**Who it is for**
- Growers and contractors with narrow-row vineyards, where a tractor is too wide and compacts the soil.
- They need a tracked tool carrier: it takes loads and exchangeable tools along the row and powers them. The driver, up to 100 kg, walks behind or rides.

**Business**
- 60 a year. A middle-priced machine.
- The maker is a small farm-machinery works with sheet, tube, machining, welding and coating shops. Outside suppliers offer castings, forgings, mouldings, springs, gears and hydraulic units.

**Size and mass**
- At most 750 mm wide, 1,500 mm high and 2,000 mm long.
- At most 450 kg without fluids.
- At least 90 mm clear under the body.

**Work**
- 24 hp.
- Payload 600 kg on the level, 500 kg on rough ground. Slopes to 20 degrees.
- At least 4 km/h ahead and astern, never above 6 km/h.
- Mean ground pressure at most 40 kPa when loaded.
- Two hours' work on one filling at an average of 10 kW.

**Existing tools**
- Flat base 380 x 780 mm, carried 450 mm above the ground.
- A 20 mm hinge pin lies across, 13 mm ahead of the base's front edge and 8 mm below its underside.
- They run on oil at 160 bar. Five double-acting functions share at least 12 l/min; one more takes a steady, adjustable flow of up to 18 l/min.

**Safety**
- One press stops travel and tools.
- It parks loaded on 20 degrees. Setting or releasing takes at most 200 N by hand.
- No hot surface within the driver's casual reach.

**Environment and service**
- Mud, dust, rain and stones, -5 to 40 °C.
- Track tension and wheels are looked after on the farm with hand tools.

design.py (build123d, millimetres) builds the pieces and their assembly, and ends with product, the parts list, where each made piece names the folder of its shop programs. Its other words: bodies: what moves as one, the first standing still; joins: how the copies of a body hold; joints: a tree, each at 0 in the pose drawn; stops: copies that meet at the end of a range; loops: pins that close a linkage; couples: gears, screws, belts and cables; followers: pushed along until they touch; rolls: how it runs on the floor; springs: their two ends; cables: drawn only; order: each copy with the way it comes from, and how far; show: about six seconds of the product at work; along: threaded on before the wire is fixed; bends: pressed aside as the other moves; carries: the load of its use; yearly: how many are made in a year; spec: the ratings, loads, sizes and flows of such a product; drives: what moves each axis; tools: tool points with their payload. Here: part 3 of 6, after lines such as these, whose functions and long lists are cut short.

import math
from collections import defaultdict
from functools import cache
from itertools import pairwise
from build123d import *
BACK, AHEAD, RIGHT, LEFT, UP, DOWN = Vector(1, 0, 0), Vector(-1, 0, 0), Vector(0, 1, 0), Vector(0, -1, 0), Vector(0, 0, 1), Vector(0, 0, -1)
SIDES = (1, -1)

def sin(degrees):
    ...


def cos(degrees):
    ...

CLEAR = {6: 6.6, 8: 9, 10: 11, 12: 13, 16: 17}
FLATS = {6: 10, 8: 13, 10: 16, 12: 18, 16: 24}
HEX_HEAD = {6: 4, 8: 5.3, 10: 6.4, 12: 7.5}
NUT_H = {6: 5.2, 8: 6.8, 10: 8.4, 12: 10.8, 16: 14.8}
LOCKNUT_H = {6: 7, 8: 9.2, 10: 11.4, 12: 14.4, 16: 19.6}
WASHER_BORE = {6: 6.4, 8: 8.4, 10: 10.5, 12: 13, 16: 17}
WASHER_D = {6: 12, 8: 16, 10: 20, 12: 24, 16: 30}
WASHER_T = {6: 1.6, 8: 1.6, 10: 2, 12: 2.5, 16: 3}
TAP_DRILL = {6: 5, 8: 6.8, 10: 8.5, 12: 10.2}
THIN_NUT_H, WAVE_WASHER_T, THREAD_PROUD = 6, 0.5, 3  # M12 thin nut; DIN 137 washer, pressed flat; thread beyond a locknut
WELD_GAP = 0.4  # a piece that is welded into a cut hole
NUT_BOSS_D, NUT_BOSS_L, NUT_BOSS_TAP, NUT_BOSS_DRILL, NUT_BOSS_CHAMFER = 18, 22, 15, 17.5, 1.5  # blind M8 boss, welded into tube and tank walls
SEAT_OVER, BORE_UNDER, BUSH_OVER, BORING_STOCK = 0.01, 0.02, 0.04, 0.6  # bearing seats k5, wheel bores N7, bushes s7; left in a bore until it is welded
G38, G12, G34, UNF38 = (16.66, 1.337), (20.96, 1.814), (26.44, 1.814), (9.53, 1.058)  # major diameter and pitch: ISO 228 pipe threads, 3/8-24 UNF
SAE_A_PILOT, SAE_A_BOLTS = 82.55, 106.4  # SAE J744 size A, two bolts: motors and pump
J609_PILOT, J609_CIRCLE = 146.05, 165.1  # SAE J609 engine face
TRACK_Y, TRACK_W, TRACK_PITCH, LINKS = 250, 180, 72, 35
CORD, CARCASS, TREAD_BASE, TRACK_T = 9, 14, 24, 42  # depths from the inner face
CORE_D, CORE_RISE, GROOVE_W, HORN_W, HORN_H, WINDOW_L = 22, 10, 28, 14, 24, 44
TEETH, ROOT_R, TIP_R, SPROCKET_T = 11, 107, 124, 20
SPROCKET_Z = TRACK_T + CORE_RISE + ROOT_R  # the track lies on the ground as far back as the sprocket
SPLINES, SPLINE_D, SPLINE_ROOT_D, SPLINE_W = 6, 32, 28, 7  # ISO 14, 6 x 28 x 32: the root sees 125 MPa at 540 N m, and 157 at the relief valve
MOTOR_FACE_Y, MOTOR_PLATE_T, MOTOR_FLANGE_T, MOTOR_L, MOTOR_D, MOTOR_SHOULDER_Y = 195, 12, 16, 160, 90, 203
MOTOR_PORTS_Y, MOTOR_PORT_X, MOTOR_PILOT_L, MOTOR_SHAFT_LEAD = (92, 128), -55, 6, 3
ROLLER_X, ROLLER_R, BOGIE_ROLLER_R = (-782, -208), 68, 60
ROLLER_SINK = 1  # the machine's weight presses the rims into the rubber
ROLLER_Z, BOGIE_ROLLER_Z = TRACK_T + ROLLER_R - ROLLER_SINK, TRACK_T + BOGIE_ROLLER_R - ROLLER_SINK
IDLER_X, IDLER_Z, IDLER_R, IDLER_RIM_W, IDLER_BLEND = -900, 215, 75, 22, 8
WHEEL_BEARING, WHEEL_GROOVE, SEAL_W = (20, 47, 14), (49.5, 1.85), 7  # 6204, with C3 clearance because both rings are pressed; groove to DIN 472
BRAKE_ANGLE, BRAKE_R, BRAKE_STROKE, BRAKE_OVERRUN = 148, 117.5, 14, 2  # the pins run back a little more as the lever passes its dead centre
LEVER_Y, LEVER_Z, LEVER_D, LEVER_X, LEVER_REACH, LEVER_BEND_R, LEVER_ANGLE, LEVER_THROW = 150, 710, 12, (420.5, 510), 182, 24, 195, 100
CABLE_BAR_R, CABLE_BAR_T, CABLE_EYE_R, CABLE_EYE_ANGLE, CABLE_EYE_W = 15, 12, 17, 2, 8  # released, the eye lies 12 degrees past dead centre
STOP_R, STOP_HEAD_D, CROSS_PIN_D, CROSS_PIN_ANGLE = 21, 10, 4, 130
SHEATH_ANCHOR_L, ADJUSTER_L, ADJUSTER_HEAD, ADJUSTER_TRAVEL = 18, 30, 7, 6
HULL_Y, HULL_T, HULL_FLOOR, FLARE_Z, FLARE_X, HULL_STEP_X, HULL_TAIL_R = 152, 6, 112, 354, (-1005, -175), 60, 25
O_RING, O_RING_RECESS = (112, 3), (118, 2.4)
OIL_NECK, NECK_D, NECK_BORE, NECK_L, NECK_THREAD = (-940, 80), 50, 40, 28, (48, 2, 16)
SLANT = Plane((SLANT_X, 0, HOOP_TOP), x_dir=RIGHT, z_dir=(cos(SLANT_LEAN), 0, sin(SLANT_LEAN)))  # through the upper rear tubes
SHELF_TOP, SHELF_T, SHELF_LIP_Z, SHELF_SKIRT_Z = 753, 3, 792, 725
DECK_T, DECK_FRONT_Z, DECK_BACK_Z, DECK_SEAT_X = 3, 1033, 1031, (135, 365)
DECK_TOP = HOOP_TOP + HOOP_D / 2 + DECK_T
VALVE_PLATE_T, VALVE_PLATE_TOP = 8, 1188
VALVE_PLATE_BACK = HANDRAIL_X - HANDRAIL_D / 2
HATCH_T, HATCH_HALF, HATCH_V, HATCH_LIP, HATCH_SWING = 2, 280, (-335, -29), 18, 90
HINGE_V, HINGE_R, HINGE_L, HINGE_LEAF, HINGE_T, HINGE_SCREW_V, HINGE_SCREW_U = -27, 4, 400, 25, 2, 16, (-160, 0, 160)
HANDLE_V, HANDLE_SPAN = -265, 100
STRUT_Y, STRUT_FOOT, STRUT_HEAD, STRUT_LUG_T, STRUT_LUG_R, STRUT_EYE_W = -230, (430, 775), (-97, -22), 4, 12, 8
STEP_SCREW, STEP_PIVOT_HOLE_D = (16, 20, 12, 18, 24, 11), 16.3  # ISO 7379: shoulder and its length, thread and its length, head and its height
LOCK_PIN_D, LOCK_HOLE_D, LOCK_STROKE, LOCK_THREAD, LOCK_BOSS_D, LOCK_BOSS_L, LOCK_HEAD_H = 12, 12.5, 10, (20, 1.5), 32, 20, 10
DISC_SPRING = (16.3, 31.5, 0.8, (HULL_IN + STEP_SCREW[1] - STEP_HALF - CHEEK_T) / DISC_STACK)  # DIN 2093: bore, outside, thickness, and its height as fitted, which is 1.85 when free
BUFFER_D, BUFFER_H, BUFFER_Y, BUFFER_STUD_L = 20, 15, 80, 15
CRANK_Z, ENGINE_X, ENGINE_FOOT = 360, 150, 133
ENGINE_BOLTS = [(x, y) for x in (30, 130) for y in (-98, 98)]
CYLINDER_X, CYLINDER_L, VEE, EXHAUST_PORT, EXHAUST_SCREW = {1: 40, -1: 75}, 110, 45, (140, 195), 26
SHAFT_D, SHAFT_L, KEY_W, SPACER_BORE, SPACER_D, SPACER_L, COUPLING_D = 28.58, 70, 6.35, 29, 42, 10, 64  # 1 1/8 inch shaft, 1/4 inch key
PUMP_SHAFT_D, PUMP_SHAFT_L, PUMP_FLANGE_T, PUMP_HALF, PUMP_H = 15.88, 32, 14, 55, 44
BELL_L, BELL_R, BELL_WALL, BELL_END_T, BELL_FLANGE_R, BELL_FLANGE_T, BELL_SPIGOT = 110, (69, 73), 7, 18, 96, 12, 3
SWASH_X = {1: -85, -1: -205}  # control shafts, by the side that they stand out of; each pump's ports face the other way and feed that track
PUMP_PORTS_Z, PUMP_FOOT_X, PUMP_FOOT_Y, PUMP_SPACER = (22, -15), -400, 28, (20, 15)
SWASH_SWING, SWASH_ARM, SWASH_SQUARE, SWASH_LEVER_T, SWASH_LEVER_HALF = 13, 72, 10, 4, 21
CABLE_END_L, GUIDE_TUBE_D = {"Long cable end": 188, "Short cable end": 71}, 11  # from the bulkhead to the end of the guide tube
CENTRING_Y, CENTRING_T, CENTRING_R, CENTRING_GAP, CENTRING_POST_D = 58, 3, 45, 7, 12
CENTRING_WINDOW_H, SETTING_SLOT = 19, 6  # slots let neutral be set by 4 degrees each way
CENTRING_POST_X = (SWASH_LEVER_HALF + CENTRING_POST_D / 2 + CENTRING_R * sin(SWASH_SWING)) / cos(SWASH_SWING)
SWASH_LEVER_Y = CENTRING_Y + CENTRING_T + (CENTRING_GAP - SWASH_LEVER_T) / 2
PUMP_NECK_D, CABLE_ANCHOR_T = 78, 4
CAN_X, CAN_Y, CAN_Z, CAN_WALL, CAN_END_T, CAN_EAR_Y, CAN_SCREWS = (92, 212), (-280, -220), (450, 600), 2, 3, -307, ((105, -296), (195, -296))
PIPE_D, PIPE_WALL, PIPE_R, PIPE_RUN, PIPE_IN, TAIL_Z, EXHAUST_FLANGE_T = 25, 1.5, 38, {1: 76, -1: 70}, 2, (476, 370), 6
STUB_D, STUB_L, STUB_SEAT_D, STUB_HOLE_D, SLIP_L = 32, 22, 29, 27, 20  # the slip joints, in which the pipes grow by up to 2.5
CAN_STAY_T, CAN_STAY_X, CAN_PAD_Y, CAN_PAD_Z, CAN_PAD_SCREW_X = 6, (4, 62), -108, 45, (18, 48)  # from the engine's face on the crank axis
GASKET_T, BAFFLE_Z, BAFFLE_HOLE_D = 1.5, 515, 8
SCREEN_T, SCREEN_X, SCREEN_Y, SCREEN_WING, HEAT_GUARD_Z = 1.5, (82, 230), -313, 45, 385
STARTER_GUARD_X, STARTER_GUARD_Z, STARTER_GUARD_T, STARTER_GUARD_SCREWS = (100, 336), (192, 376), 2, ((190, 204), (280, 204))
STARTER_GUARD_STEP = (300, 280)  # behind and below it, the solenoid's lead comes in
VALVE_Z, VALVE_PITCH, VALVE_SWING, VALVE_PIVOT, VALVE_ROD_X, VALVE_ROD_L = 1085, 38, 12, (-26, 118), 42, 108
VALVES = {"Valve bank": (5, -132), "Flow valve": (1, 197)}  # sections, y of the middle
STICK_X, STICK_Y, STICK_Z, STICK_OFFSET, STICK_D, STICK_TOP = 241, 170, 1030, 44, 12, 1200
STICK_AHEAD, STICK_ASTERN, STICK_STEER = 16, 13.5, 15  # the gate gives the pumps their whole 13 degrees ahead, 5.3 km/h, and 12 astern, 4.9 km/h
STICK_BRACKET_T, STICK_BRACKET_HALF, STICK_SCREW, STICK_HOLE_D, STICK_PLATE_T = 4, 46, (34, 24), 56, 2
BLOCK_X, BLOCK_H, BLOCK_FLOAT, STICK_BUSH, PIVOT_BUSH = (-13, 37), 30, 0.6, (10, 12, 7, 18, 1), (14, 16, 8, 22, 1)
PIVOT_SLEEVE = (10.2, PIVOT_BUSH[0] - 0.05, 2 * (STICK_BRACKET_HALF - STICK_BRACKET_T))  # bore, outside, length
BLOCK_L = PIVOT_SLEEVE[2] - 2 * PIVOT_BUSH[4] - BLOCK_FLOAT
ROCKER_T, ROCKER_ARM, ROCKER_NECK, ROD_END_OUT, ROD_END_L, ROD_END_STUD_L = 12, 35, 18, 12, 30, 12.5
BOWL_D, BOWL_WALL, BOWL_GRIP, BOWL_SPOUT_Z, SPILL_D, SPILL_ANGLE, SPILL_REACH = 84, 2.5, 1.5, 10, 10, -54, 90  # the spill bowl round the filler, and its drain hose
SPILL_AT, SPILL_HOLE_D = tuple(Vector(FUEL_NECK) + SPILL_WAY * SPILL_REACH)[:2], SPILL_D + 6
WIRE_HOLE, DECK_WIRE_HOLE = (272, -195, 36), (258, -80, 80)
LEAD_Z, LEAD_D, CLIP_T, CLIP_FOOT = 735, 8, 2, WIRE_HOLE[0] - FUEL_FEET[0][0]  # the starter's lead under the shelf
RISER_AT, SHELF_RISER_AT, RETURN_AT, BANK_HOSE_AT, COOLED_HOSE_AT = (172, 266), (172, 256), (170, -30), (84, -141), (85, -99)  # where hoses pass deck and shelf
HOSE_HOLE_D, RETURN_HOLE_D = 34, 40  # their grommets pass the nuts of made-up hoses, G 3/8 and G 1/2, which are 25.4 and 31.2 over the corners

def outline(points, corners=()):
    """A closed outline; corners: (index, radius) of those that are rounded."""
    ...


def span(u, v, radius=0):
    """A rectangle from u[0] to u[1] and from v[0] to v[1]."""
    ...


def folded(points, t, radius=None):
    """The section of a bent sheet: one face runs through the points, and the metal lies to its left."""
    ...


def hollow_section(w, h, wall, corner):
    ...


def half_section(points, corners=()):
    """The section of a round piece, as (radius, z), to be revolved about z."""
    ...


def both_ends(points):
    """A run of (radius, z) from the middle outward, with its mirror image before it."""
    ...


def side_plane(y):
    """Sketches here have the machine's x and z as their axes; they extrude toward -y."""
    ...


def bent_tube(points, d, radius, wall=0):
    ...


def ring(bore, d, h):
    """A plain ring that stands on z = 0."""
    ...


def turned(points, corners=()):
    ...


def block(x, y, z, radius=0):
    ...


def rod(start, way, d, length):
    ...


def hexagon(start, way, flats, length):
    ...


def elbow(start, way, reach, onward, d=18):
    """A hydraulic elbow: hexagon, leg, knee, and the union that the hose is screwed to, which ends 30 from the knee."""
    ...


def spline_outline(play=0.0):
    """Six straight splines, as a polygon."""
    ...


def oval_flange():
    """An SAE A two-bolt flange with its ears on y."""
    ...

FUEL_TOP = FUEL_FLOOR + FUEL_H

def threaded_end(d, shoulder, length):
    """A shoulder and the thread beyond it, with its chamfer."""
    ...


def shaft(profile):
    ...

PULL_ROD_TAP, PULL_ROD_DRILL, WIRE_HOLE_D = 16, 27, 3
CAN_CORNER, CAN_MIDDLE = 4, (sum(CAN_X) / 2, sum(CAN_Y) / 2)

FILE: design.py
def exhaust_path(side):
    x, y, z = ENGINE_X + CYLINDER_X[side], side * EXHAUST_PORT[0], CRANK_Z + EXHAUST_PORT[1]
    return [(x - GASKET_T, y, z), (x - PIPE_RUN[side], y, z), (x - PIPE_RUN[side], CAN_Y[1] - PIPE_IN, z)]


CAN_INLETS = [Vector(x, CAN_Y[1], z) for x, _, z in (exhaust_path(s)[-1] for s in SIDES)]
CAN_PAD_SCREWS = [Vector(x, CAN_PAD_Y, CAN_PAD_Z) for x in CAN_PAD_SCREW_X]
TAIL_PATH = [(CAN_X[1] - 35, CAN_MIDDLE[1], TAIL_Z[0]), (CAN_X[1] + 45, CAN_MIDDLE[1], TAIL_Z[0]), (CAN_X[1] + 45, CAN_MIDDLE[1], TAIL_Z[1])]


def make_right_exhaust_pipe():
    return bent_tube(exhaust_path(1), PIPE_D, PIPE_R, PIPE_WALL)


def make_left_exhaust_pipe():
    return bent_tube(exhaust_path(-1), PIPE_D, PIPE_R, PIPE_WALL)


def make_tail_pipe():
    return bent_tube(TAIL_PATH, PIPE_D, PIPE_R, PIPE_WALL)


EXHAUST_OVAL = (2 * EXHAUST_SCREW + 24, 38)


def exhaust_oval(bore, t):
    with BuildPart() as flange:
        with BuildSketch():
            SlotOverall(*EXHAUST_OVAL)
            Circle(bore / 2, mode=Mode.SUBTRACT)
            with GridLocations(2 * EXHAUST_SCREW, 0, 2, 1):
                Circle(CLEAR[8] / 2, mode=Mode.SUBTRACT)
        extrude(amount=t)
    return flange.part


def make_exhaust_flange():
    return exhaust_oval(PIPE_D + WELD_GAP, EXHAUST_FLANGE_T)


def make_exhaust_gasket():
    return exhaust_oval(PIPE_D - 2 * PIPE_WALL, GASKET_T)


STUB_BORE = [(STUB_SEAT_D / 2, 0), (STUB_SEAT_D / 2, SLIP_L), (STUB_HOLE_D / 2, SLIP_L)]


def make_silencer_stub():
    """Its lip and the can's wall shut the sleeve in."""
    return turned([*STUB_BORE, (STUB_HOLE_D / 2, STUB_L), (STUB_D / 2, STUB_L), (STUB_D / 2, 0)])


def make_exhaust_sleeve():
    return ring(PIPE_D, STUB_SEAT_D + 0.04, SLIP_L)


def make_silencer_stay():
    """About the engine's face. It carries the can from the crankcase; its slots let the stubs find the pipes."""
    top = CAN_Z[0] - CAN_END_T - CRANK_Z
    with BuildPart() as stay:
        extrude(Plane.YZ.offset(CAN_STAY_X[0]) * folded([(CAN_PAD_Y, CAN_PAD_Z - 18), (CAN_PAD_Y, top), (CAN_Y[0] + 8, top)], CAN_STAY_T), CAN_STAY_X[1] - CAN_STAY_X[0], dir=BACK)
        with BuildSketch(side_plane(CAN_PAD_Y)):
            with Locations(*[(x, CAN_PAD_Z) for x in CAN_PAD_SCREW_X]):
                SlotCenterToCenter(SETTING_SLOT / 2, CLEAR[8], rotation=90)
        extrude(amount=CAN_STAY_T, mode=Mode.SUBTRACT)
    return stay.part


def make_silencer_baffle():
    """Parts the can between its two inlets and the tail pipe."""
    with BuildPart() as plate:
        with BuildSketch():
            RectangleRounded(*[b - a - 2 * CAN_WALL - WELD_GAP / 2 for a, b in (CAN_X, CAN_Y)], CAN_CORNER - CAN_WALL)
            with GridLocations(15, 15, 6, 3):
                Circle(BAFFLE_HOLE_D / 2, mode=Mode.SUBTRACT)
        extrude(amount=CAN_WALL)
    return plate.part


def make_silencer():
    with BuildPart() as can:
        extrude(Pos(*CAN_MIDDLE, CAN_Z[0]) * hollow_section(CAN_X[1] - CAN_X[0], CAN_Y[1] - CAN_Y[0], CAN_WALL, CAN_CORNER), CAN_Z[1] - CAN_Z[0])
        with Locations(*[Plane(p, z_dir=RIGHT) for p in CAN_INLETS]):
            Hole(STUB_HOLE_D / 2, 2 * CAN_WALL)
        with Locations(Plane((CAN_X[1], CAN_MIDDLE[1], TAIL_Z[0]), z_dir=BACK)):
            Hole(PIPE_D / 2, 2 * CAN_WALL)
    return can.part


def make_silencer_end():
    with BuildPart() as plate:
        with BuildSketch():
            add(span((CAN_X[0] - 2, CAN_X[1] + 2), (CAN_EAR_Y, CAN_Y[1] + 2), 6))
            with Locations(*CAN_SCREWS):
                Circle(CLEAR[6] / 2, mode=Mode.SUBTRACT)
        extrude(amount=CAN_END_T)
    return plate.part


def make_silencer_grille():
    (x0, x1), low, top = SCREEN_X, CAN_Z[0], CAN_Z[1] + CAN_END_T + SCREEN_T
    wing, rows = SCREEN_Y + SCREEN_WING, 11
    with BuildPart() as grille:
        extrude(Plane.XY.offset(low) * folded([(x0, wing + SCREEN_WING), (x0, SCREEN_Y), (x1, SCREEN_Y), (x1, wing)], SCREEN_T), top - 6 - low, dir=UP)
        extrude(Plane.YZ.offset(x0 + 6) * folded([(CAN_Y[0], top), (SCREEN_Y, top), (SCREEN_Y, top - 6)], SCREEN_T), x1 - x0 - 12, dir=BACK)
        for plane, columns in ((Plane(((x0 + x1) / 2, SCREEN_Y, (low + top) / 2 - 3), x_dir=BACK, z_dir=RIGHT), 5), (Plane((x0, wing + 2, (low + top) / 2 - 3), x_dir=RIGHT, z_dir=BACK), 3)):
            with BuildSketch(plane):
                with GridLocations(24, 12, columns, rows):
                    SlotOverall(20, 6)
            extrude(amount=SCREEN_T, mode=Mode.SUBTRACT)
        with Locations(*[(x, y, top) for x, y in CAN_SCREWS]):
            Hole(CLEAR[6] / 2, 2 * SCREEN_T)
    return grille.part


def make_heat_guard():
    top = CAN_Z[0] - CAN_END_T
    with BuildPart() as guard:
        extrude(Plane.YZ.offset(SCREEN_X[0] + 4) * folded([(CAN_Y[0], top), (SCREEN_Y, top), (SCREEN_Y, HEAT_GUARD_Z)], SCREEN_T), SCREEN_X[1] - SCREEN_X[0] - 4, dir=BACK)
        with Locations(*[(x, y, top) for x, y in CAN_SCREWS]):
            Hole(CLEAR[6] / 2, 2 * SCREEN_T)
    return guard.part


def make_starter_guard():
    outside, (low, top) = HULL_Y + STARTER_GUARD_T, STARTER_GUARD_Z
    with BuildPart() as guard:
        extrude(Plane.YZ.offset(STARTER_GUARD_X[0]) * folded([(outside, low), (outside, top), (outside - 25, top)], STARTER_GUARD_T), STARTER_GUARD_X[1] - STARTER_GUARD_X[0], dir=BACK)
        with BuildSketch(side_plane(outside)):  # it comes off sideways, past the track
            with Locations((0, SPROCKET_Z)):
                Circle(SPROCKET_Z + 8)
            add(span((STARTER_GUARD_STEP[0], STARTER_GUARD_X[1] + 20), (low - 20, STARTER_GUARD_STEP[1]), 15))
        extrude(amount=STARTER_GUARD_T, dir=LEFT, mode=Mode.SUBTRACT)
        with Locations(side_plane(outside)), Locations(*STARTER_GUARD_SCREWS):
            Hole(CLEAR[6] / 2, 2 * STARTER_GUARD_T)
    return guard.part

# ---------------------------------------------------------------- joystick

def make_joystick_bracket():
    """About the fore-and-aft pivot. Its gate is a diamond, so that travel and steering together never ask more than a pump's stroke."""
    top, half, t = DECK_TOP - DECK_T - STICK_Z, STICK_BRACKET_HALF, STICK_BRACKET_T
    gate_x = [(STICK_OFFSET + way * (STICK_D / 2 + top * sin(swing))) / cos(swing) for way, swing in ((-1, STICK_AHEAD), (1, STICK_ASTERN))]
    gate_y, r = (STICK_D / 2 + top * sin(STICK_STEER)) / cos(STICK_STEER), STICK_D / 2 + 0.3
    with BuildPart() as bracket:
        extrude(Plane.YZ.offset(-18) * folded([(half, -16), (half, top), (-half, top), (-half, -16)], t), 36, dir=BACK)
        extrude(Plane.XY.offset(top) * span((-18, STICK_OFFSET + STICK_SCREW[0] + 10), (12 - half, half - 12)), t, dir=DOWN)
        with BuildSketch(Plane.XY.offset(top)):
            add(outline([(gate_x[0] + r, 0), (STICK_OFFSET, r - gate_y), (gate_x[1] - r, 0), (STICK_OFFSET, gate_y - r)]))
            offset(amount=r)
        extrude(amount=-t, mode=Mode.SUBTRACT)
        with Locations((STICK_OFFSET, 0, top)), GridLocations(2 * STICK_SCREW[0], 2 * STICK_SCREW[1], 2, 2):
            Hole(CLEAR[6] / 2, 2 * t)
        with Locations(Plane.XZ):
            Hole(PIVOT_SLEEVE[0] / 2, 2 * half)
    return bracket.part


def make_joystick_pivot():
    with BuildPart() as pivot:
        extrude(Plane.XZ * span(BLOCK_X, (-BLOCK_H / 2, BLOCK_H / 2)), BLOCK_L / 2, both=True)
        with Locations(Plane.XZ):
            Hole(PIVOT_BUSH[1] / 2, BLOCK_L)
        with Locations(Plane.YZ.offset(BLOCK_X[1])):
            Hole(8 / 2, NUT_BOSS_TAP)
            Hole(TAP_DRILL[8] / 2, NUT_BOSS_DRILL)
    return pivot.part


def pivot_sleeve_profile():
    _, d, length = PIVOT_SLEEVE
    return [(d / 2, length / 2 - 0.3), (d / 2 - 0.3, length / 2)]


def make_pivot_sleeve():
    """The pivot bolt, at 30 N m, clamps the bracket's legs on its ends; the stick swings on it with its float kept."""
    bore, _, length = PIVOT_SLEEVE
    return turned([*both_ends(pivot_sleeve_profile()), (bore / 2, length / 2), (bore / 2, -length / 2)])


def make_joystick_rocker():
    with BuildPart() as rocker:
        with BuildSketch():
            SlotCenterToCenter(2 * ROCKER_ARM, 16)
            Circle(14)
            add(span((-10, 10), (0, ROCKER_NECK)))
            Circle(STICK_BUSH[1] / 2, mode=Mode.SUBTRACT)
            with GridLocations(2 * ROCKER_ARM, 0, 2, 1):
                Circle(6 / 2, mode=Mode.SUBTRACT)
        extrude(amount=ROCKER_T / 2, both=True)
    return rocker.part


KNOB_THREAD_L = 16


def joystick_lever_profile():
    length = KNOB_THREAD_L + 4
    shoulder = STICK_TOP - STICK_Z - ROCKER_NECK - length
    return [(STICK_D / 2, 0), (STICK_D / 2, shoulder), *threaded_end(10, shoulder, length)]


def make_joystick_lever():
    return shaft(joystick_lever_profile())


BELLOWS_NECK_D = 48


def make_joystick_plate():
    with BuildPart() as plate:
        with BuildSketch():
            RectangleRounded(2 * STICK_SCREW[0] + 20, 2 * STICK_SCREW[1] + 22, 8)
            Circle(BELLOWS_NECK_D / 2, mode=Mode.SUBTRACT)
            with GridLocations(2 * STICK_SCREW[0], 2 * STICK_SCREW[1], 2, 2):
                Circle(CLEAR[6] / 2, mode=Mode.SUBTRACT)
        extrude(amount=STICK_PLATE_T)
    return plate.part


# ---------------------------------------------------------------- standard parts

def hex_blank(d, h):
    r, corner = FLATS[d] / 2, FLATS[d] / 2 / cos(30)
    bevel = 0.8 * (corner - r)
    with BuildPart() as blank:
        with BuildSketch():
            RegularPolygon(r, 6, major_radius=False)
        extrude(amount=h)
        revolve(half_section([(0, 0), (r, 0), (corner + 0.01, bevel), (corner + 0.01, h - bevel), (r, h), (0, h)]), Axis.Z, mode=Mode.INTERSECT)
    return blank.part


def shank(d, length):
    return [(0, -length), (d / 2 - 0.6, -length), (d / 2, 0.6 - length), (d / 2, 0)]


def hex_bolt(d, length):
    with BuildPart() as bolt:
        add(hex_blank(d, HEX_HEAD[d]))
        revolve(half_section([*shank(d, length), (0, 0)]), Axis.Z)
    return bolt.part


def cap_screw(d, length):
    head = FLATS.get(d, 1.5 * d) / 2
    with BuildPart() as screw:
        revolve(half_section([*shank(d, length), (head, 0), (head, 0.9 * d), (head - 0.1 * d, d), (0, d)]), Axis.Z)
        add(hexagon((0, 0, d), DOWN, 0.8 * d, 0.55 * d), mode=Mode.SUBTRACT)
    return screw.part


def button_screw(d, length):
    head, h = 0.875 * d, 0.55 * d
    with BuildPart() as screw:
        revolve(half_section([*shank(d, length), (head, 0), (head, 0.15 * h), (0.9 * head, 0.4 * h), (0.7 * head, 0.75 * h), (0.4 * head, h), (0, h)]), Axis.Z)
        add(hexagon((0, 0, h), DOWN, 0.63 * d, 0.6 * h), mode=Mode.SUBTRACT)
    return screw.part


def nut(d, locking=False):
    with BuildPart() as piece:
        add(hex_blank(d, NUT_H[d]))
        if locking:
            revolve(half_section([(0, NUT_H[d]), (0.47 * FLATS[d], NUT_H[d]), (0.47 * FLATS[d], LOCKNUT_H[d] - 0.1 * d), (0.4 * FLATS[d], LOCKNUT_H[d]), (0, LOCKNUT_H[d])]), Axis.Z)
        Hole(d / 2)
    return piece.part


def thin_nut(d):
    with BuildPart() as piece:
        add(hex_blank(d, THIN_NUT_H))
        Hole(d / 2)
    return piece.part


def make_pivot_bolt():
    return hex_bolt(10, 110)


def make_disc_spring():
    bore, d, t, h = DISC_SPRING
    return turned([(bore / 2, h - t), (d / 2, 0), (d / 2, t), (bore / 2, h)])


def make_spring_pin():
    """ISO 8752, about its middle."""
    with BuildPart() as pin:
        with BuildSketch():
            Circle(CROSS_PIN_D / 2 + 0.02)
            Circle(CROSS_PIN_D / 2 - 0.8, mode=Mode.SUBTRACT)
            add(span((0, CROSS_PIN_D), (-0.3, 0.3)), mode=Mode.SUBTRACT)
        extrude(amount=CABLE_BAR_R, both=True)
    return pin.part


@cache
def standard(name):
    """A screw, nut or washer by its standard's name."""
    norm, size = name.split()
    d, length = (int(n) for n in (size.lstrip("M") + "x0").split("x")[:2])
    return {"ISO4017": lambda: hex_bolt(d, length), "ISO4762": lambda: cap_screw(d, length), "ISO7380": lambda: button_screw(d, length),
            "ISO4032": lambda: nut(d), "ISO7040": lambda: nut(d, locking=True), "ISO4026": lambda: turned([*shank(d, length), (0, 0)]),
            "ISO4035": lambda: thin_nut(d), "DIN137": lambda: ring(WASHER_BORE[d], WASHER_D[d], WAVE_WASHER_T), "ISO7089": lambda: ring(WASHER_BORE[d], WASHER_D[d], WASHER_T[d]),
            "NYLON": lambda: ring(WASHER_BORE[d], WASHER_D[d], WASHER_T[d])}[norm]()


def bearing_ring(bearing, outer):
    bore, d, width = bearing
    race = bore + 0.32 * (d - bore)
    return ring(race + 0.6, d, width) if outer else ring(bore, race, width)


def circlip(bore, groove):
    """DIN 472, with its two eyes."""
    inside, t = bore / 2 - 3, groove[1] - 0.1
    with BuildPart() as clip:
        with BuildSketch():
            Circle(groove[0] / 2)
            Circle(inside, mode=Mode.SUBTRACT)
            with Locations((inside + 0.5, 6), (inside + 0.5, -6)):
                Circle(2.4)
                Circle(1, mode=Mode.SUBTRACT)
            add(span((0, bore), (-4, 4)), mode=Mode.SUBTRACT)
        extrude(amount=t)
    return clip.part


def make_lip_seal():
    bore, d = WHEEL_BEARING[0] / 2, WHEEL_BEARING[1] / 2
    return turned([(d, 0), (d, SEAL_W), (bore + 1, SEAL_W), (bore, 2), (bore + 2, 1), (bore + 3, SEAL_W - 2), (d - 2, SEAL_W - 2), (d - 2, 0)])


def flanged_bush(bush):
    """z = 0 is the face that its flange lies on."""
    bore, d, length, flange, t = bush
    return turned([(bore / 2, t - length), ((d + BUSH_OVER) / 2, t - length), ((d + BUSH_OVER) / 2, 0), (flange / 2, 0), (flange / 2, t), (bore / 2, t)])


def make_o_ring():
    with BuildPart() as seal:
        Torus(sum(O_RING) / 2, O_RING[1] / 2)
    return seal.part


def knob(d, length, thread, depth=KNOB_THREAD_L):
    """A tapered knob with a round end; z = 0 is its mouth."""
    return turned([(thread / 2, 0), (thread / 2 + 3, 0), (d / 2 + 1, length), (0, length), (0, depth + 3), (thread / 2, depth + 3)], [(2, 0.4 * d)])


def make_joystick_knob():
    return knob(34, 42, 10)


SHOULDER_L, STICK_FLOAT = 16, 0.2


def make_shim_pack():
    """Its rings are chosen to suit the rocker's plate, and leave it 0.1 to 0.3 of float."""
    return ring(10.1, 16, SHOULDER_L - ROCKER_T - 2 * STICK_BUSH[4] - STICK_FLOAT)


def make_shoulder_screw():
    """ISO 7379 10 x 16, M8; z = 0 is its shoulder."""
    with BuildPart() as screw:
        revolve(half_section([*shank(8, 13), (4.98, 0), (4.98, SHOULDER_L), (8, SHOULDER_L), (8, SHOULDER_L + 7), (0, SHOULDER_L + 7)]), Axis.Z)
        add(hexagon((0, 0, SHOULDER_L + 7), DOWN, 5, 4), mode=Mode.SUBTRACT)
    return screw.part


def make_rod_end():
    """An M6 angle joint: its stud points to -z, and the cable's rod enters from +x."""
    with BuildPart() as joint:
        add([rod((0, 0, 0), DOWN, 6, ROD_END_STUD_L), hexagon((0, 0, 0), UP, 8, 7), Pos(0, 0, ROD_END_OUT) * Solid.make_sphere(7), rod((0, 0, ROD_END_OUT), BACK, 10, ROD_END_L)])
    return joint.part


def sheath_fitting(length, tube=0):
    """z = 0 is the underside of its head."""
    with BuildPart() as sleeve:
        add([hex_blank(12, ADJUSTER_HEAD), rod((0, 0, 0), DOWN, 12, length)])
        if tube:
            add(rod((0, 0, 0), DOWN, GUIDE_TUBE_D, tube))
        Hole(8.4 / 2)
    return sleeve.part


def make_long_cable_end():
    return sheath_fitting(SHEATH_ANCHOR_L, CABLE_END_L["Long cable end"])


def make_short_cable_end():
    return sheath_fitting(SHEATH_ANCHOR_L, CABLE_END_L["Short cable end"])


def make_sheath_anchor():
    return sheath_fitting(SHEATH_ANCHOR_L)


def make_cable_adjuster():
    return sheath_fitting(ADJUSTER_L)


def make_cable_eye():
    """The wire enters its barrel from +x, and a screw clamps it."""
    t = CABLE_EYE_W - 0.2
    with BuildPart() as eye:
        add([ring(10.2, 16, t), block((6, 20), (-4, 4), (0, t)), hexagon((14, 4, t / 2), RIGHT, 6, 4)])
        add(rod((20, 0, t / 2), AHEAD, WIRE_HOLE_D, 11), mode=Mode.SUBTRACT)
    return eye.part


def make_lead_clip():
    """About the lead, which lies on y; its foot lies under one of the fuel tank's bolts."""
    foot = SHELF_TOP - SHELF_T - LEAD_Z
    with BuildPart() as clip:
        add([rod((0, -9, 0), RIGHT, LEAD_D + 6, 18), block((-CLIP_T, 0), (-9, 9), (0, foot)), block((-CLIP_FOOT - 10, 0), (-9, 9), (foot - CLIP_T, foot))])
        add([rod((0, -9, 0), RIGHT, LEAD_D, 18), rod((-CLIP_FOOT, 0, foot), DOWN, CLEAR[8], CLIP_T)], mode=Mode.SUBTRACT)
    return clip.part


def make_shaft_collar():
    """Slit, with its clamp screw across the slit."""
    with BuildPart() as collar:
        add(ring(LEVER_D, 28, 11))
        add(block((0, 14), (-0.8, 0.8), (0, 11)), mode=Mode.SUBTRACT)
        add([rod((10, -6, 5.5), RIGHT, 4, 12), rod((10, 6, 5.5), RIGHT, 7, 4)])
    return collar.part


def grommet(hole):
    """z = 0 is the sheet's underside."""
    r = hole / 2
    return turned([(r - 3, -2), (r + 1, -2), (r + 1, 0), (r, 0), (r, SHELF_T), (r + 0.8, SHELF_T), (r, SHELF_T + 2), (r - 3, SHELF_T + 2)])


def make_wire_grommet():
    return grommet(WIRE_HOLE[2])


def make_console_grommet():
    return grommet(DECK_WIRE_HOLE[2])


def make_hose_grommet():
    return grommet(HOSE_HOLE_D)


def make_return_grommet():
    return grommet(RETURN_HOLE_D)


def make_cable_grommet():
    return grommet(CLEAR[12])


def make_drain_grommet():
    return grommet(SPILL_HOLE_D)


def make_spill_bowl():
    """z = 0 is the fuel tank's top. It grips the neck and snaps into the deck, so that neither spilt fuel nor vapour gets into the tower; its spout points along +x."""
    r, t, neck, floor, deck = BOWL_D / 2, BOWL_WALL, (NECK_D - BOWL_GRIP) / 2, 3, DECK_TOP - FUEL_TOP
    under, foot, knee = deck - DECK_T, r - 8, 40
    with BuildPart() as bowl:
        revolve(half_section([(neck, floor), (foot, floor), (r, knee), (r, under - 2), (r + 0.8, under), (r, under), (r, deck), (r + 3, deck), (r + 3, deck + 2),
                              (r - t, deck + 2), (r - t, knee), (foot - t, floor + 3), (neck, floor + 3)]), Axis.Z)
        add(rod((foot - 1, 0, BOWL_SPOUT_Z), BACK, SPILL_D, r - foot))
        add(rod((foot - 4, 0, BOWL_SPOUT_Z), BACK, SPILL_D - 3, r), mode=Mode.SUBTRACT)
    return bowl.part


BELLOWS_H = 56


def make_bellows():
    neck, t = BELLOWS_NECK_D / 2, 1.5
    folds = [(neck + 3, STICK_PLATE_T + 3), (19, 13), (25, 20), (15, 28), (20, 35), (11, 43), (14, 49)]
    inside = [(r - 2 * t, z) for r, z in folds]
    return turned([(neck - 2 * t, -2), (neck + 0.8, -2), (neck + 0.8, 0), (neck, 0), (neck, STICK_PLATE_T), (neck + 3, STICK_PLATE_T), *folds, (STICK_D / 2 + t, BELLOWS_H),
                   (STICK_D / 2, BELLOWS_H), (STICK_D / 2, BELLOWS_H - 2), *inside[:0:-1], (neck - 2 * t, STICK_PLATE_T + 3)])


def make_buffer():
    return turned([(0, -BUFFER_H), (BUFFER_D / 2, -BUFFER_H), (BUFFER_D / 2, 0), (3, 0), (3, BUFFER_STUD_L), (0, BUFFER_STUD_L)], [(1, 2)])


def make_step_screw():
    """z = 0 is its shoulder."""
    d, length, size, thread_l, head, head_h = STEP_SCREW
    with BuildPart() as screw:
        revolve(half_section([*shank(size, thread_l), (d / 2 - 0.02, 0), (d / 2 - 0.02, length), (head / 2, length), (head / 2, length + head_h), (0, length + head_h)]), Axis.Z)
        add(hexagon((0, 0, length + head_h), DOWN, 8, 6), mode=Mode.SUBTRACT)
    return screw.part


def make_plunger_body():
    """z = 0 is the underside of its hexagon."""
    with BuildPart() as body:
        add([hexagon((0, 0, 0), UP, 24, LOCK_HEAD_H), rod((0, 0, 0), DOWN, LOCK_THREAD[0], LOCK_BOSS_L)])
        with Locations(Plane((0, 0, -LOCK_BOSS_L), z_dir=DOWN)):
            CounterBoreHole(8.1 / 2, (LOCK_PIN_D + 0.1) / 2, LOCK_BOSS_L + LOCK_HEAD_H - 4)
    return body.part


def make_plunger_pin():
    """With its knob."""
    tip, collar, r, foot = -LOCK_BOSS_L - LOCK_STROKE, LOCK_HEAD_H - 4 - LOCK_STROKE, LOCK_PIN_D / 2, LOCK_HEAD_H
    return turned([(0, tip), (r - 1, tip), (r, tip + 1), (r, collar), (4, collar), (4, foot), (9, foot), (9, foot + 12), (15.5, foot + 17), (15.5, foot + 24), (0, foot + 24)], [(9, 4)])


def make_handle():
    with BuildPart() as handle:
        add([block((-HANDLE_SPAN / 2 - 10, HANDLE_SPAN / 2 + 10), (-9, 9), (24, 36), 4), *[rod((way * HANDLE_SPAN / 2, 0, 0), UP, 16, 28) for way in SIDES]])
        with GridLocations(HANDLE_SPAN, 0, 2, 1):
            Hole(6 / 2, 14)
    return handle.part


def hinge_leaf(way):
    """About the pin, which lies on x; way 1 is the fixed leaf, which carries the pin."""
    knuckle = HINGE_L / 5
    with BuildPart() as leaf:
        add(block((-HINGE_L / 2, HINGE_L / 2), (0, way * HINGE_LEAF), (-HINGE_R, HINGE_T - HINGE_R)))
        add(rod((-HINGE_L / 2, 0, 0), BACK, 2 * HINGE_R, HINGE_L))
        for k in range(way > 0, 5, 2):
            add(rod((k * knuckle - HINGE_L / 2 - 0.1, 0, 0), BACK, 3 * HINGE_R, knuckle + 0.2), mode=Mode.SUBTRACT)
        add(rod((-HINGE_L / 2, 0, 0), BACK, HINGE_R + (0.1 if way < 0 else 0), HINGE_L), mode=Mode.ADD if way > 0 else Mode.SUBTRACT)
        with Locations(*[(u, way * HINGE_SCREW_V) for u in HINGE_SCREW_U]):
            Hole(CLEAR[6] / 2, 2 * HINGE_R)
    return leaf.part


HINGE_AXIS = SLANT.from_local_coords((STRUT_Y, HINGE_V, HINGE_R))
STRUT_LOW, STRUT_HIGH = Vector(STRUT_FOOT[0], STRUT_Y, STRUT_FOOT[1]), SLANT.from_local_coords((STRUT_Y, *STRUT_HEAD))
STRUT_SHUT = (STRUT_HIGH - STRUT_LOW).length
STRUT_STROKE = (HINGE_AXIS + (STRUT_HIGH - HINGE_AXIS).rotate(Axis.Y, -HATCH_SWING) - STRUT_LOW).length - STRUT_SHUT
STRUT_TUBE_L, STRUT_PISTON, STRUT_SLACK = 145, 8, 3


def strut_eye(z):
    return Solid.make_cylinder(8, STRUT_EYE_W, Plane((0, -STRUT_EYE_W / 2, z), z_dir=RIGHT))


def make_strut_tube():
    with BuildPart() as tube:
        add([strut_eye(0), rod((0, 0, 4), UP, 7, 14), rod((0, 0, 16), UP, 15, STRUT_TUBE_L - 16)])
        add([rod((0, 0, STRUT_TUBE_L - 10), DOWN, 12.1, STRUT_STROKE + STRUT_PISTON + STRUT_SLACK), rod((0, 0, STRUT_TUBE_L), DOWN, 6.1, 11), rod((0, -5, 0), RIGHT, 6.2, 10)], mode=Mode.SUBTRACT)
    return tube.part


def make_strut_rod():
    piston = STRUT_TUBE_L - 10 - STRUT_STROKE
    with BuildPart() as piece:
        add([strut_eye(STRUT_SHUT), rod((0, 0, piston), UP, 6, STRUT_SHUT - 4 - piston), rod((0, 0, piston), DOWN, 12, STRUT_PISTON)])
        add(rod((0, -5, STRUT_SHUT), RIGHT, 6.2, 10), mode=Mode.SUBTRACT)
    return piece.part


# ---------------------------------------------------------------- rubber track and orbital motor

TRACK_WHEELS = [(0, SPROCKET_Z, ROOT_R + CORE_RISE), (IDLER_X, IDLER_Z, IDLER_R + CORE_RISE), (ROLLER_X[0], ROLLER_Z, ROLLER_R - ROLLER_SINK)]


def track_line(depth):
    """The loop round sprocket, idler and front roller, so far outside the track's inner face."""
    def on(wheel, angle):
        return Vector(wheel[0] + (wheel[2] + depth) * cos(angle), wheel[1] + (wheel[2] + depth) * sin(angle))

    pairs = list(pairwise(TRACK_WHEELS + TRACK_WHEELS[:1]))
    leave = [math.degrees(math.atan2(b[1] - a[1], b[0] - a[0]) - math.acos((a[2] - b[2]) / math.dist(a[:2], b[:2]))) for a, b in pairs]
    edges = []
    for k, (a, b) in enumerate(pairs):
        wrap = (leave[k] - leave[k - 1]) % 360
        edges += [Edge.make_three_point_arc(on(a, leave[k - 1]), on(a, leave[k - 1] + wrap / 2), on(a, leave[k])), Edge.make_line(on(a, leave[k]), on(b, leave[k]))]
    return edges


def track_stations(shift):
    """A place on the inner face for each link, z outward; a core bar lies in each of the sprocket's gaps."""
    edges, meshed = track_line(CORD), BRAKE_ANGLE - 4 * 360 / TEETH
    first = edges[0].param_at_point((TRACK_WHEELS[0][2] * cos(meshed) + CORD * cos(meshed), SPROCKET_Z + (TRACK_WHEELS[0][2] + CORD) * sin(meshed))) * edges[0].length
    length, places = sum(e.length for e in edges), []
    for link in range(LINKS):
        run = (first + (link + shift) * length / LINKS) % length
        for edge in edges:
            if run <= edge.length:
                break
            run -= edge.length
        p, t = edge.position_at(run / edge.length), edge.tangent_at(run / edge.length)
        out = Vector(t.Y, 0, -t.X)
        places.append(Plane(Vector(p.X, 0, p.Y) - out * CORD, x_dir=(t.X, 0, t.Y), z_dir=out).location)
    return places


def tread_lug(side):
    """Wide at the middle of the track, narrow and swept back at its edge."""
    def plan(z, shrink):
        inner, edge = GROOVE_W / 2 + 1 + shrink / 2, TRACK_W / 2 - 1 - shrink
        return Wire.make_polygon([(x, side * y, z) for x, y in ((shrink - 24, inner), (24 - shrink, inner), (24 - shrink, 42), (20 - shrink, edge), (shrink - 12, edge))])

    return Solid.make_loft([plan(CARCASS - 4, 0), plan(TRACK_T, 9)], ruled=True)


def make_track():
    inner, carcass, tread = (Face(Wire(track_line(depth))) for depth in (0, CARCASS, TREAD_BASE))
    horn = outline([(-16, 4), (-6, -HORN_H), (6, -HORN_H), (16, 4)])
    core = rod((0, -GROOVE_W / 2 - 1, CORE_D / 2 - CORE_RISE - 0.01), RIGHT, CORE_D, GROOVE_W + 2).fuse(*[Solid.extrude((side_plane(s * GROOVE_W / 2) * horn).face(), RIGHT * s * HORN_W) for s in SIDES])
    with BuildPart() as track:
        extrude(Plane.XZ * (carcass - inner), TRACK_W / 2, both=True)
        for s in SIDES:
            extrude(side_plane(s * GROOVE_W / 2) * (tread - inner), TRACK_W / 2 - GROOVE_W / 2 - 14, dir=RIGHT * s)
        add([place * block((-WINDOW_L / 2, WINDOW_L / 2), (1 - GROOVE_W / 2, GROOVE_W / 2 - 1), (-10, TREAD_BASE)) for place in track_stations(0.5)], mode=Mode.SUBTRACT)
        add([place * core for place in track_stations(0)])
        add([place * tread_lug(s) for s, shift in zip(SIDES, (0, 0.5)) for place in track_stations(shift)])
        split(bisect_by=Plane.XY, keep=Keep.TOP)  # the ground flattens the lugs that roll onto it
    return track.part


MOTOR_JOURNAL = (35, 40)


def make_motor_case():
    """z = 0 is its flange's face, and its ports look along +x."""
    with BuildPart() as case:
        extrude(oval_flange(), MOTOR_FLANGE_T, dir=DOWN)
        revolve(half_section([(0, MOTOR_PILOT_L), (SAE_A_PILOT / 2 - 1, MOTOR_PILOT_L), (SAE_A_PILOT / 2, MOTOR_PILOT_L - 1), (SAE_A_PILOT / 2, -MOTOR_FLANGE_T), (39, -MOTOR_FLANGE_T - 4), (39, -60),
                              (MOTOR_D / 2, -66), (MOTOR_D / 2, 14 - MOTOR_L), (MOTOR_D / 2 - 3, 14 - MOTOR_L), (MOTOR_D / 2 - 3, -MOTOR_L), (0, -MOTOR_L)]), Axis.Z)
        add(block((20, -MOTOR_PORT_X), (-22, 22), (MOTOR_PORTS_Y[0] - 18 - MOTOR_FACE_Y, MOTOR_PORTS_Y[1] + 14 - MOTOR_FACE_Y), 5))
        add([hexagon((-MOTOR_PORT_X, 0, y - MOTOR_FACE_Y), BACK, 24, 16) for y in MOTOR_PORTS_Y])
        add(rod((0, 0, MOTOR_PILOT_L), DOWN, MOTOR_JOURNAL[0] + 0.1, MOTOR_JOURNAL[1] + MOTOR_PILOT_L + 0.1), mode=Mode.SUBTRACT)
        with GridLocations(0, SAE_A_BOLTS, 1, 2):
            Hole(13.5 / 2, MOTOR_FLANGE_T)
    return case.part


MOTOR_SHAFT_END = TRACK_Y + 2 - MOTOR_FACE_Y


def make_motor_shaft():
    """Its chamfer leads the splines into the hub."""
    shoulder, lead_r = MOTOR_SHOULDER_Y - MOTOR_FACE_Y, SPLINE_D / 2 - MOTOR_SHAFT_LEAD
    with BuildPart() as piece:
        add(rod((0, 0, shoulder), DOWN, MOTOR_JOURNAL[0], MOTOR_JOURNAL[1] + shoulder))
        extrude(Plane.XY.offset(shoulder) * outline(spline_outline()), MOTOR_SHAFT_END - shoulder, dir=UP)
        revolve(half_section([(lead_r, MOTOR_SHAFT_END), (MOTOR_JOURNAL[0] / 2, MOTOR_SHAFT_END), (MOTOR_JOURNAL[0] / 2, MOTOR_SHAFT_END + lead_r - MOTOR_JOURNAL[0] / 2)]), Axis.Z, mode=Mode.SUBTRACT)
        with Locations((0, 0, MOTOR_SHAFT_END)):
            Hole(8 / 2, 20)
    return piece.part


# ---------------------------------------------------------------- engine and pumps

CASE_L, CASE_R, SHROUD_L, SHROUD_CORNER, CRANK_JOURNAL = 190, 105, 72, (215, 150), (35, 50)
STARTER_AT, KEY_BOX, KEY_PAD_Y = (40, 108, -40), ((165, 240), (215, 262), (-60, 100)), 150
COWL_SCREWS, ENGINE_LEVERS = ((98, 132), (96, 208), (50, 182)), ((218, 226), (232, 232))
COWL_R, PLUG_R, HEAD_TOP, ROCKER_COVER_TOP, HEAD_BOSS = (118, 250), 245, 275, 306, (35, 255)  # along a cylinder, from the crank
LIFTING_EYE, LIFTING_EYE_D, KEY_Z, KEY_BOX_BOLT = Vector(218, 186, 248), 34, 68, (243, -46)
# behind the cylinders, away from the exhaust: the starter's terminal, the fuel pump's inlet, and the sockets of the engine's loom and its charging coil
STARTER_TERMINAL, FUEL_INLET, ENGINE_SOCKET, COIL_SOCKET = Vector(164, STARTER_AT[1], 8), Vector(250, -75, 182), Vector(215, 184, 48), Vector(215, -150, 222)
KEY_PAD_X, KEY_BOX_SCREWS = (CASE_L + 8, CASE_L + 40), [(CASE_L + 24, KEY_PAD_Y, z) for z in (-24, 24)]


def cylinder_plane(side):
    """z runs up that cylinder's axis, from the crank; x = 0 is the face of its exhaust port."""
    return Plane((CYLINDER_X[side], 0, 0), x_dir=BACK, z_dir=(0, side * sin(VEE), cos(VEE)))


def exhaust_port(side):
    return Vector(CYLINDER_X[side], side * EXHAUST_PORT[0], EXHAUST_PORT[1])


def exhaust_screws(side):
    return [exhaust_port(side) + way * EXHAUST_SCREW for way in (UP, DOWN)]


J609_HOLES = [Vector(0, J609_CIRCLE / 2 * cos(a), J609_CIRCLE / 2 * sin(a)) for a in range(45, 360, 90)]


def make_engine_block():
    length, middle = CYLINDER_L, CYLINDER_L / 2
    with BuildPart() as engine:
        with BuildSketch(Plane.YZ):
            Circle(CASE_R)
            add(span((-95, 95), (-ENGINE_FOOT, 0)))
        extrude(amount=CASE_L)
        add(block((10, 150), (-115, 115), (-ENGINE_FOOT, 48 - ENGINE_FOOT)))
        for side in SIDES:
            parts = [rod((middle, 0, 60), UP, 92, 145), *[block((0, length), (-58, 58), (r, r + 4)) for r in range(118, 195, 11)], block((0, length), (-58, 58), (200, HEAD_TOP), 5)]
            cover = [extrude(Plane.XY.offset(HEAD_TOP) * span((3, length - 3), (-55, 55), 22), 4, dir=UP, mode=Mode.PRIVATE), block((8, length - 8), (-50, 50), (255, 296), 18),
                     block((20, length - 20), (-36, 36), (280, ROCKER_COVER_TOP), 12)]  # rocker cover: rim, body and crown
            plug, boss = Vector(middle + side * 14, side * 57, PLUG_R), Vector(middle - side * HEAD_BOSS[0], side * 57, HEAD_BOSS[1])
            cowl = [block((0, length), (side * 57, side * 60), COWL_R) - rod(plug, RIGHT * side, 44, 3), *[hexagon((x, side * 60, r), RIGHT * side, 10, 5) for x, r in COWL_SCREWS]]  # cooling cowl and its screws
            place = cylinder_plane(side).location
            add([place * part for part in (*parts, *cover, *cowl, rod(plug, RIGHT * side, 24, 14), rod(boss, RIGHT * side, 28, 8))])  # with the spark plug's cap, and a boss beside it
            add([place * rod((middle, 0, ROCKER_COVER_TOP), DOWN, 34, 7), place * rod(boss + RIGHT * side * 3, RIGHT * side, 18, 5)], mode=Mode.SUBTRACT)
            add(place * hexagon((middle, 0, ROCKER_COVER_TOP - 8), UP, 14, 10))  # the cover's screw, in its dish
            with BuildSketch(Plane(exhaust_port(side), x_dir=UP, z_dir=BACK)):  # the exhaust port's pad
                SlotOverall(*EXHAUST_OVAL)
            extrude(amount=22)
        add([block((60, 180), (-45, 45), (95, 200)), block(CAN_STAY_X, (CAN_PAD_Y, -75), (CAN_PAD_Z - 14, CAN_PAD_Z + 14))])  # carburettor, and the pad for the silencer's stay
        add([rod(STARTER_AT, BACK, 72, CASE_L - STARTER_AT[0]), rod(STARTER_TERMINAL, DOWN, 8, 14)])  # starter and its terminal
        add([rod((128, -90, -56), LEFT, 70, 28), hexagon((150, -100, 15), LEFT, 12, 14)])  # oil filter boss, earth stud
        add([rod((0, 0, 0), BACK, J609_PILOT, BELL_SPIGOT + 1), rod((0, 0, 0), BACK, CRANK_JOURNAL[0] + 0.1, CRANK_JOURNAL[1] + 0.1),
             *[rod(p, BACK, UNF38[0], 20) for p in J609_HOLES], *[rod((x, y, -ENGINE_FOOT), UP, 10, 45) for x, y in ENGINE_BOLTS],
             *[rod(p, BACK, 8, 18) for s in SIDES for p in exhaust_screws(s)], *[rod(p, RIGHT, 8, 18) for p in CAN_PAD_SCREWS],
             *[rod(exhaust_port(s), BACK, PIPE_D - 2 * PIPE_WALL, 30) for s in SIDES]], mode=Mode.SUBTRACT)
    return engine.part


def make_fan_shroud():
    far, near = SHROUD_CORNER
    with BuildPart() as shroud:
        with BuildSketch(Plane.YZ.offset(CASE_L)):
            Circle(145)
            add(outline([(0, -100), (200, 90), (far, near), (near, far), (0, 170), (-near, far), (-far, near), (-200, 90)], [(k, 30) for k in (1, 2, 3, 5, 6, 7)] + [(4, 120)]))
        extrude(amount=SHROUD_L - 22)
        add(Solid.make_cone(143, 118, 22, Plane.YZ.offset(CASE_L + SHROUD_L - 22)))
        with BuildSketch(Plane.YZ.offset(CASE_L + SHROUD_L)):  # air intake
            with PolarLocations(72, 24):
                SlotOverall(64, 7)
        extrude(amount=-10, mode=Mode.SUBTRACT)
        add(block(KEY_PAD_X, (120, KEY_PAD_Y), (-33, 33)))
        add([rod(FUEL_INLET + Vector(-11, 0, -30), BACK, 36, 20), rod(FUEL_INLET, DOWN, 8, 14)])  # fuel pump
        add([Pos(ENGINE_SOCKET) * block((-10, 10), (-40, 0), (-7, 7)), Pos(COIL_SOCKET) * block((-8, 8), (-6, 6), (-20, 0))])
        add([rod(p, LEFT, 6, 12) for p in KEY_BOX_SCREWS], mode=Mode.SUBTRACT)
    return shroud.part


def make_lifting_eye():
    """It stands on the shroud's shoulder, over the right cylinder."""
    (x, y, z), foot = LIFTING_EYE, sum(SHROUD_CORNER) - LIFTING_EYE.Y
    with BuildPart() as eye:
        with BuildSketch(Plane.YZ.offset(x)):
            add(outline([(y - 12, foot + 12), (y + 12, foot - 12), (y + 8, z), (y - 8, z)]))
            with Locations((y, z)):
                Circle(LIFTING_EYE_D / 2)
                Circle(LIFTING_EYE_D / 2 - 6, mode=Mode.SUBTRACT)
        extrude(amount=4)
    return eye.part


def make_air_cleaner():
    with BuildPart() as cleaner:
        add([block((50, 225), (-92, 92), (200, 325), 16), rod((135, 0, 324), UP, 34, 8)])
    return cleaner.part


def make_engine_oil_filter():
    return turned([(0, 0), (34, 0), (34, 68), (0, 68)], [(2, 12)])


def make_key_box():
    x, y, z = KEY_BOX
    with BuildPart() as box:
        add([block(x, y, z, 6), block(KEY_PAD_X, (KEY_PAD_Y, y[0] + 6), (-15, 15)), block(KEY_PAD_X, (KEY_PAD_Y, KEY_PAD_Y + 3), (-33, 33))])
        add(hexagon((x[0], *KEY_BOX_BOLT), AHEAD, 10, 4))  # the screw that shuts it
        add([rod(p, RIGHT, CLEAR[6], 3) for p in KEY_BOX_SCREWS], mode=Mode.SUBTRACT)
    return box.part


def make_key_panel():
    x, y, z = KEY_BOX
    with BuildPart() as panel:
        add([block((x[1], x[1] + 26), (y[0] + 2, y[1] - 2), (z[0] + 3, z[1] - 6), 8), rod((x[1] + 25, sum(y) / 2, KEY_Z), BACK, 24, 5)])
        add(Pos(x[1] + 29, sum(y) / 2, KEY_Z) * block((0, 22), (-2.5, 2.5), (-11, 11), 2))  # the key's bow
    return panel.part


def make_engine_lever():
    """The engine's own choke and speed levers, which stand out of the key box."""
    top = Vector(44, 0, 66)
    with BuildPart() as lever:
        add([bent_tube([(0, 0, 0), (0, 0, 12), (38, 0, 36), top], 5, 16), Plane(top, z_dir=(0.2, 0, 1)).location * turned([(0, -2), (4, -2), (7, 24), (0, 24)], [(2, 5)])])
    return lever.part


KEY_TOP = SHAFT_D / 2 + 2.8


def keyed_section(play):
    with BuildSketch() as sketch:
        Circle(SHAFT_D / 2 + play)
        add(span((-KEY_W / 2 - play, KEY_W / 2 + play), (0, KEY_TOP + play)))
    return sketch.sketch

def pump_spline(play):
    """5/8 inch, nine teeth."""
    return outline([tuple(Vector(PUMP_SHAFT_D / 2 - 1.5 * (k % 2) + play, 0).rotate(Axis.Z, 20 * k))[:2] for k in range(18)])


def make_crankshaft():
    with BuildPart() as crank:
        add([rod((0, 0, 0), BACK, *CRANK_JOURNAL), rod((0, 0, 0), AHEAD, SHAFT_D, SHAFT_L)])
        add(make_shaft_key(), mode=Mode.SUBTRACT)
    return crank.part


def make_shaft_key():
    with BuildPart() as key:
        add(block((-SHAFT_L, -SPACER_L - 4), (-KEY_W / 2, KEY_W / 2), (KEY_TOP - KEY_W, KEY_TOP)))
    return key.part


COUPLING_END, COUPLING_SCREW_X = 8 - BELL_L, -40


def make_coupling():
    with BuildPart() as coupling:
        add([rod((-SPACER_L, 0, 0), AHEAD, 52, -COUPLING_END - SPACER_L), rod((-56, 0, 0), AHEAD, COUPLING_D, 32)])
        extrude(Plane.YZ * keyed_section(0.03), SHAFT_L + 0.2, dir=AHEAD, mode=Mode.SUBTRACT)
        extrude(Plane.YZ.offset(-BELL_L) * pump_spline(0.05), PUMP_SHAFT_L + 2, dir=BACK, mode=Mode.SUBTRACT)
        add(rod((COUPLING_SCREW_X, 0, 0), DOWN, 8, 30), mode=Mode.SUBTRACT)
    return coupling.part


PUMP_SECTIONS = (-145, -265, -285, -372, -455)  # where the two piston pumps, the charge pump and the two gear pumps end
PUMP_JOURNAL, SWASH_JOURNAL = (20, 30), (15, 20)
GEAR_PORTS = {"flow valve": Vector(-330, 25, PUMP_H + 21), "valve bank": Vector(-415, -122, 28), "suction": Vector(PUMP_SECTIONS[-1], 24, 14)}
CHARGE_PORTS = {"charge": Vector(-275, 64, -22), "drain": Vector(-275, -64, -22)}


def pump_ports(side):
    """The knees of the two elbows that feed the motor of that side. The motors face opposite ways, so the right one has its hoses the other way round."""
    return [Vector(SWASH_X[-side], side * y, z) for y, z in zip(MOTOR_PORTS_Y, PUMP_PORTS_Z[::-side])]


def make_pump_case():
    first, second, charge, gear_1, gear_2 = PUMP_SECTIONS
    with BuildPart() as pump:
        extrude(Plane.YZ * oval_flange(), PUMP_FLANGE_T, dir=AHEAD)
        add([rod((0, 0, 0), BACK, SAE_A_PILOT, MOTOR_PILOT_L), rod((-PUMP_FLANGE_T, 0, 0), AHEAD, PUMP_NECK_D, -gear_2 - PUMP_FLANGE_T - 4)])
        add([block(x, (-PUMP_HALF, PUMP_HALF), (-PUMP_H, PUMP_H), 6) for x in ((-28, first + 2), (first - 2, second))])
        add([block(x, (-44, 44), (-PUMP_H, PUMP_H), 6) for x in ((charge, gear_1 + 2), (gear_1 - 2, gear_2))])
        for side in SIDES:
            add(rod((SWASH_X[side], side * 40, 0), RIGHT * side, 30, CENTRING_Y - 40))
            add([rod((SWASH_X[side] + way * CENTRING_POST_X, side * 38, -CENTRING_R), RIGHT * side, 18, CENTRING_Y - 38) for way in SIDES])
            for knee in pump_ports(side):
                add(elbow((knee.X, side * PUMP_HALF, knee.Z), RIGHT * side, abs(knee.Y) - PUMP_HALF, AHEAD))
            add(rod((SWASH_X[side], side * CENTRING_Y, 0), LEFT * side, SWASH_JOURNAL[0] + 0.1, SWASH_JOURNAL[1] + 0.1), mode=Mode.SUBTRACT)
            add([rod((SWASH_X[side] + way * CENTRING_POST_X, side * CENTRING_Y, -CENTRING_R), LEFT * side, 6, 15) for way in SIDES], mode=Mode.SUBTRACT)
        for side, knee in zip(SIDES, CHARGE_PORTS.values()):
            add(elbow((knee.X, side * 26, knee.Z), RIGHT * side, abs(knee.Y) - 26, AHEAD, 18 if side > 0 else 14))
        top, left, suction = GEAR_PORTS.values()
        add([*elbow((top.X, top.Y, PUMP_H), UP, top.Z - PUMP_H, BACK, 15), *elbow((left.X, -44, left.Z), LEFT, -44 - left.Y, BACK, 15), hexagon(suction, AHEAD, 30, 20)])
        add([rod((MOTOR_PILOT_L, 0, 0), AHEAD, PUMP_JOURNAL[0] + 0.1, PUMP_JOURNAL[1] + 0.1), *[rod((0, 0, way * SAE_A_BOLTS / 2), AHEAD, CLEAR[10], PUMP_FLANGE_T) for way in SIDES],
             *[rod((PUMP_FOOT_X, s * PUMP_FOOT_Y, -PUMP_H), UP, 10, 18) for s in SIDES]], mode=Mode.SUBTRACT)
    return pump.part


def make_pump_shaft():
    with BuildPart() as piece:
        add(rod((MOTOR_PILOT_L, 0, 0), AHEAD, *PUMP_JOURNAL))
        extrude(Plane.YZ.offset(MOTOR_PILOT_L) * pump_spline(0), PUMP_SHAFT_L - MOTOR_PILOT_L, dir=BACK)
    return piece.part


SWASH_STUD_L = 13


def make_swash_shaft():
    """z = 0 is the shoulder that the lever lies on."""
    half = SWASH_SQUARE / 2
    with BuildPart() as piece:
        add([rod((0, 0, 0), DOWN, SWASH_JOURNAL[0], SWASH_JOURNAL[1] + SWASH_LEVER_Y - CENTRING_Y), block((-half, half), (-half, half), (0, SWASH_LEVER_T - 0.3)),
             rod((0, 0, 0), UP, 8, SWASH_LEVER_T + SWASH_STUD_L)])
    return piece.part


# ---------------------------------------------------------------- valves, cooler, filters and fittings

VALVE_H, VALVE_DEPTH, VALVE_PORT_Z, LEVER_BOX_X = 95, 95, 41, -42
VALVE_RIBS_Z, BANK_HOLES, DIVIDER_RIBS_Y = (30, 64), ((2.5, 68), (2.5, 12), (-1.5, 12)), (12, 24, 36)  # the holes lie beside the spools, so many pitches from the middle
BANK_PORTS = {"in": Vector(-135, -132, VALVE_PORT_Z), "out": Vector(RETURN_AT[0] - VALVE_PLATE_BACK + VALVE_PLATE_T, RETURN_AT[1] - VALVES["Valve bank"][1], 0),
              "divider top": Vector(-70, 215, 118), "divider foot": Vector(-70, 215, 18)}
BANK_OUTLET_L, BANK_SWEEP, BANK_SWEEP_L, BANK_SWEEP_WAY = 38, BANK_PORTS["in"] + DOWN * 60, 84, Vector(0, cos(16), -sin(16))
FLOW_PORTS = {"in": Vector(RISER_AT[0] - VALVE_PLATE_BACK + VALVE_PLATE_T, RISER_AT[1] - VALVES["Flow valve"][1], VALVE_PORT_Z), "out": Vector(-138, -140, 22)}


def valve_spools(sections):
    return [(k - (sections - 1) / 2) * VALVE_PITCH for k in range(sections)]
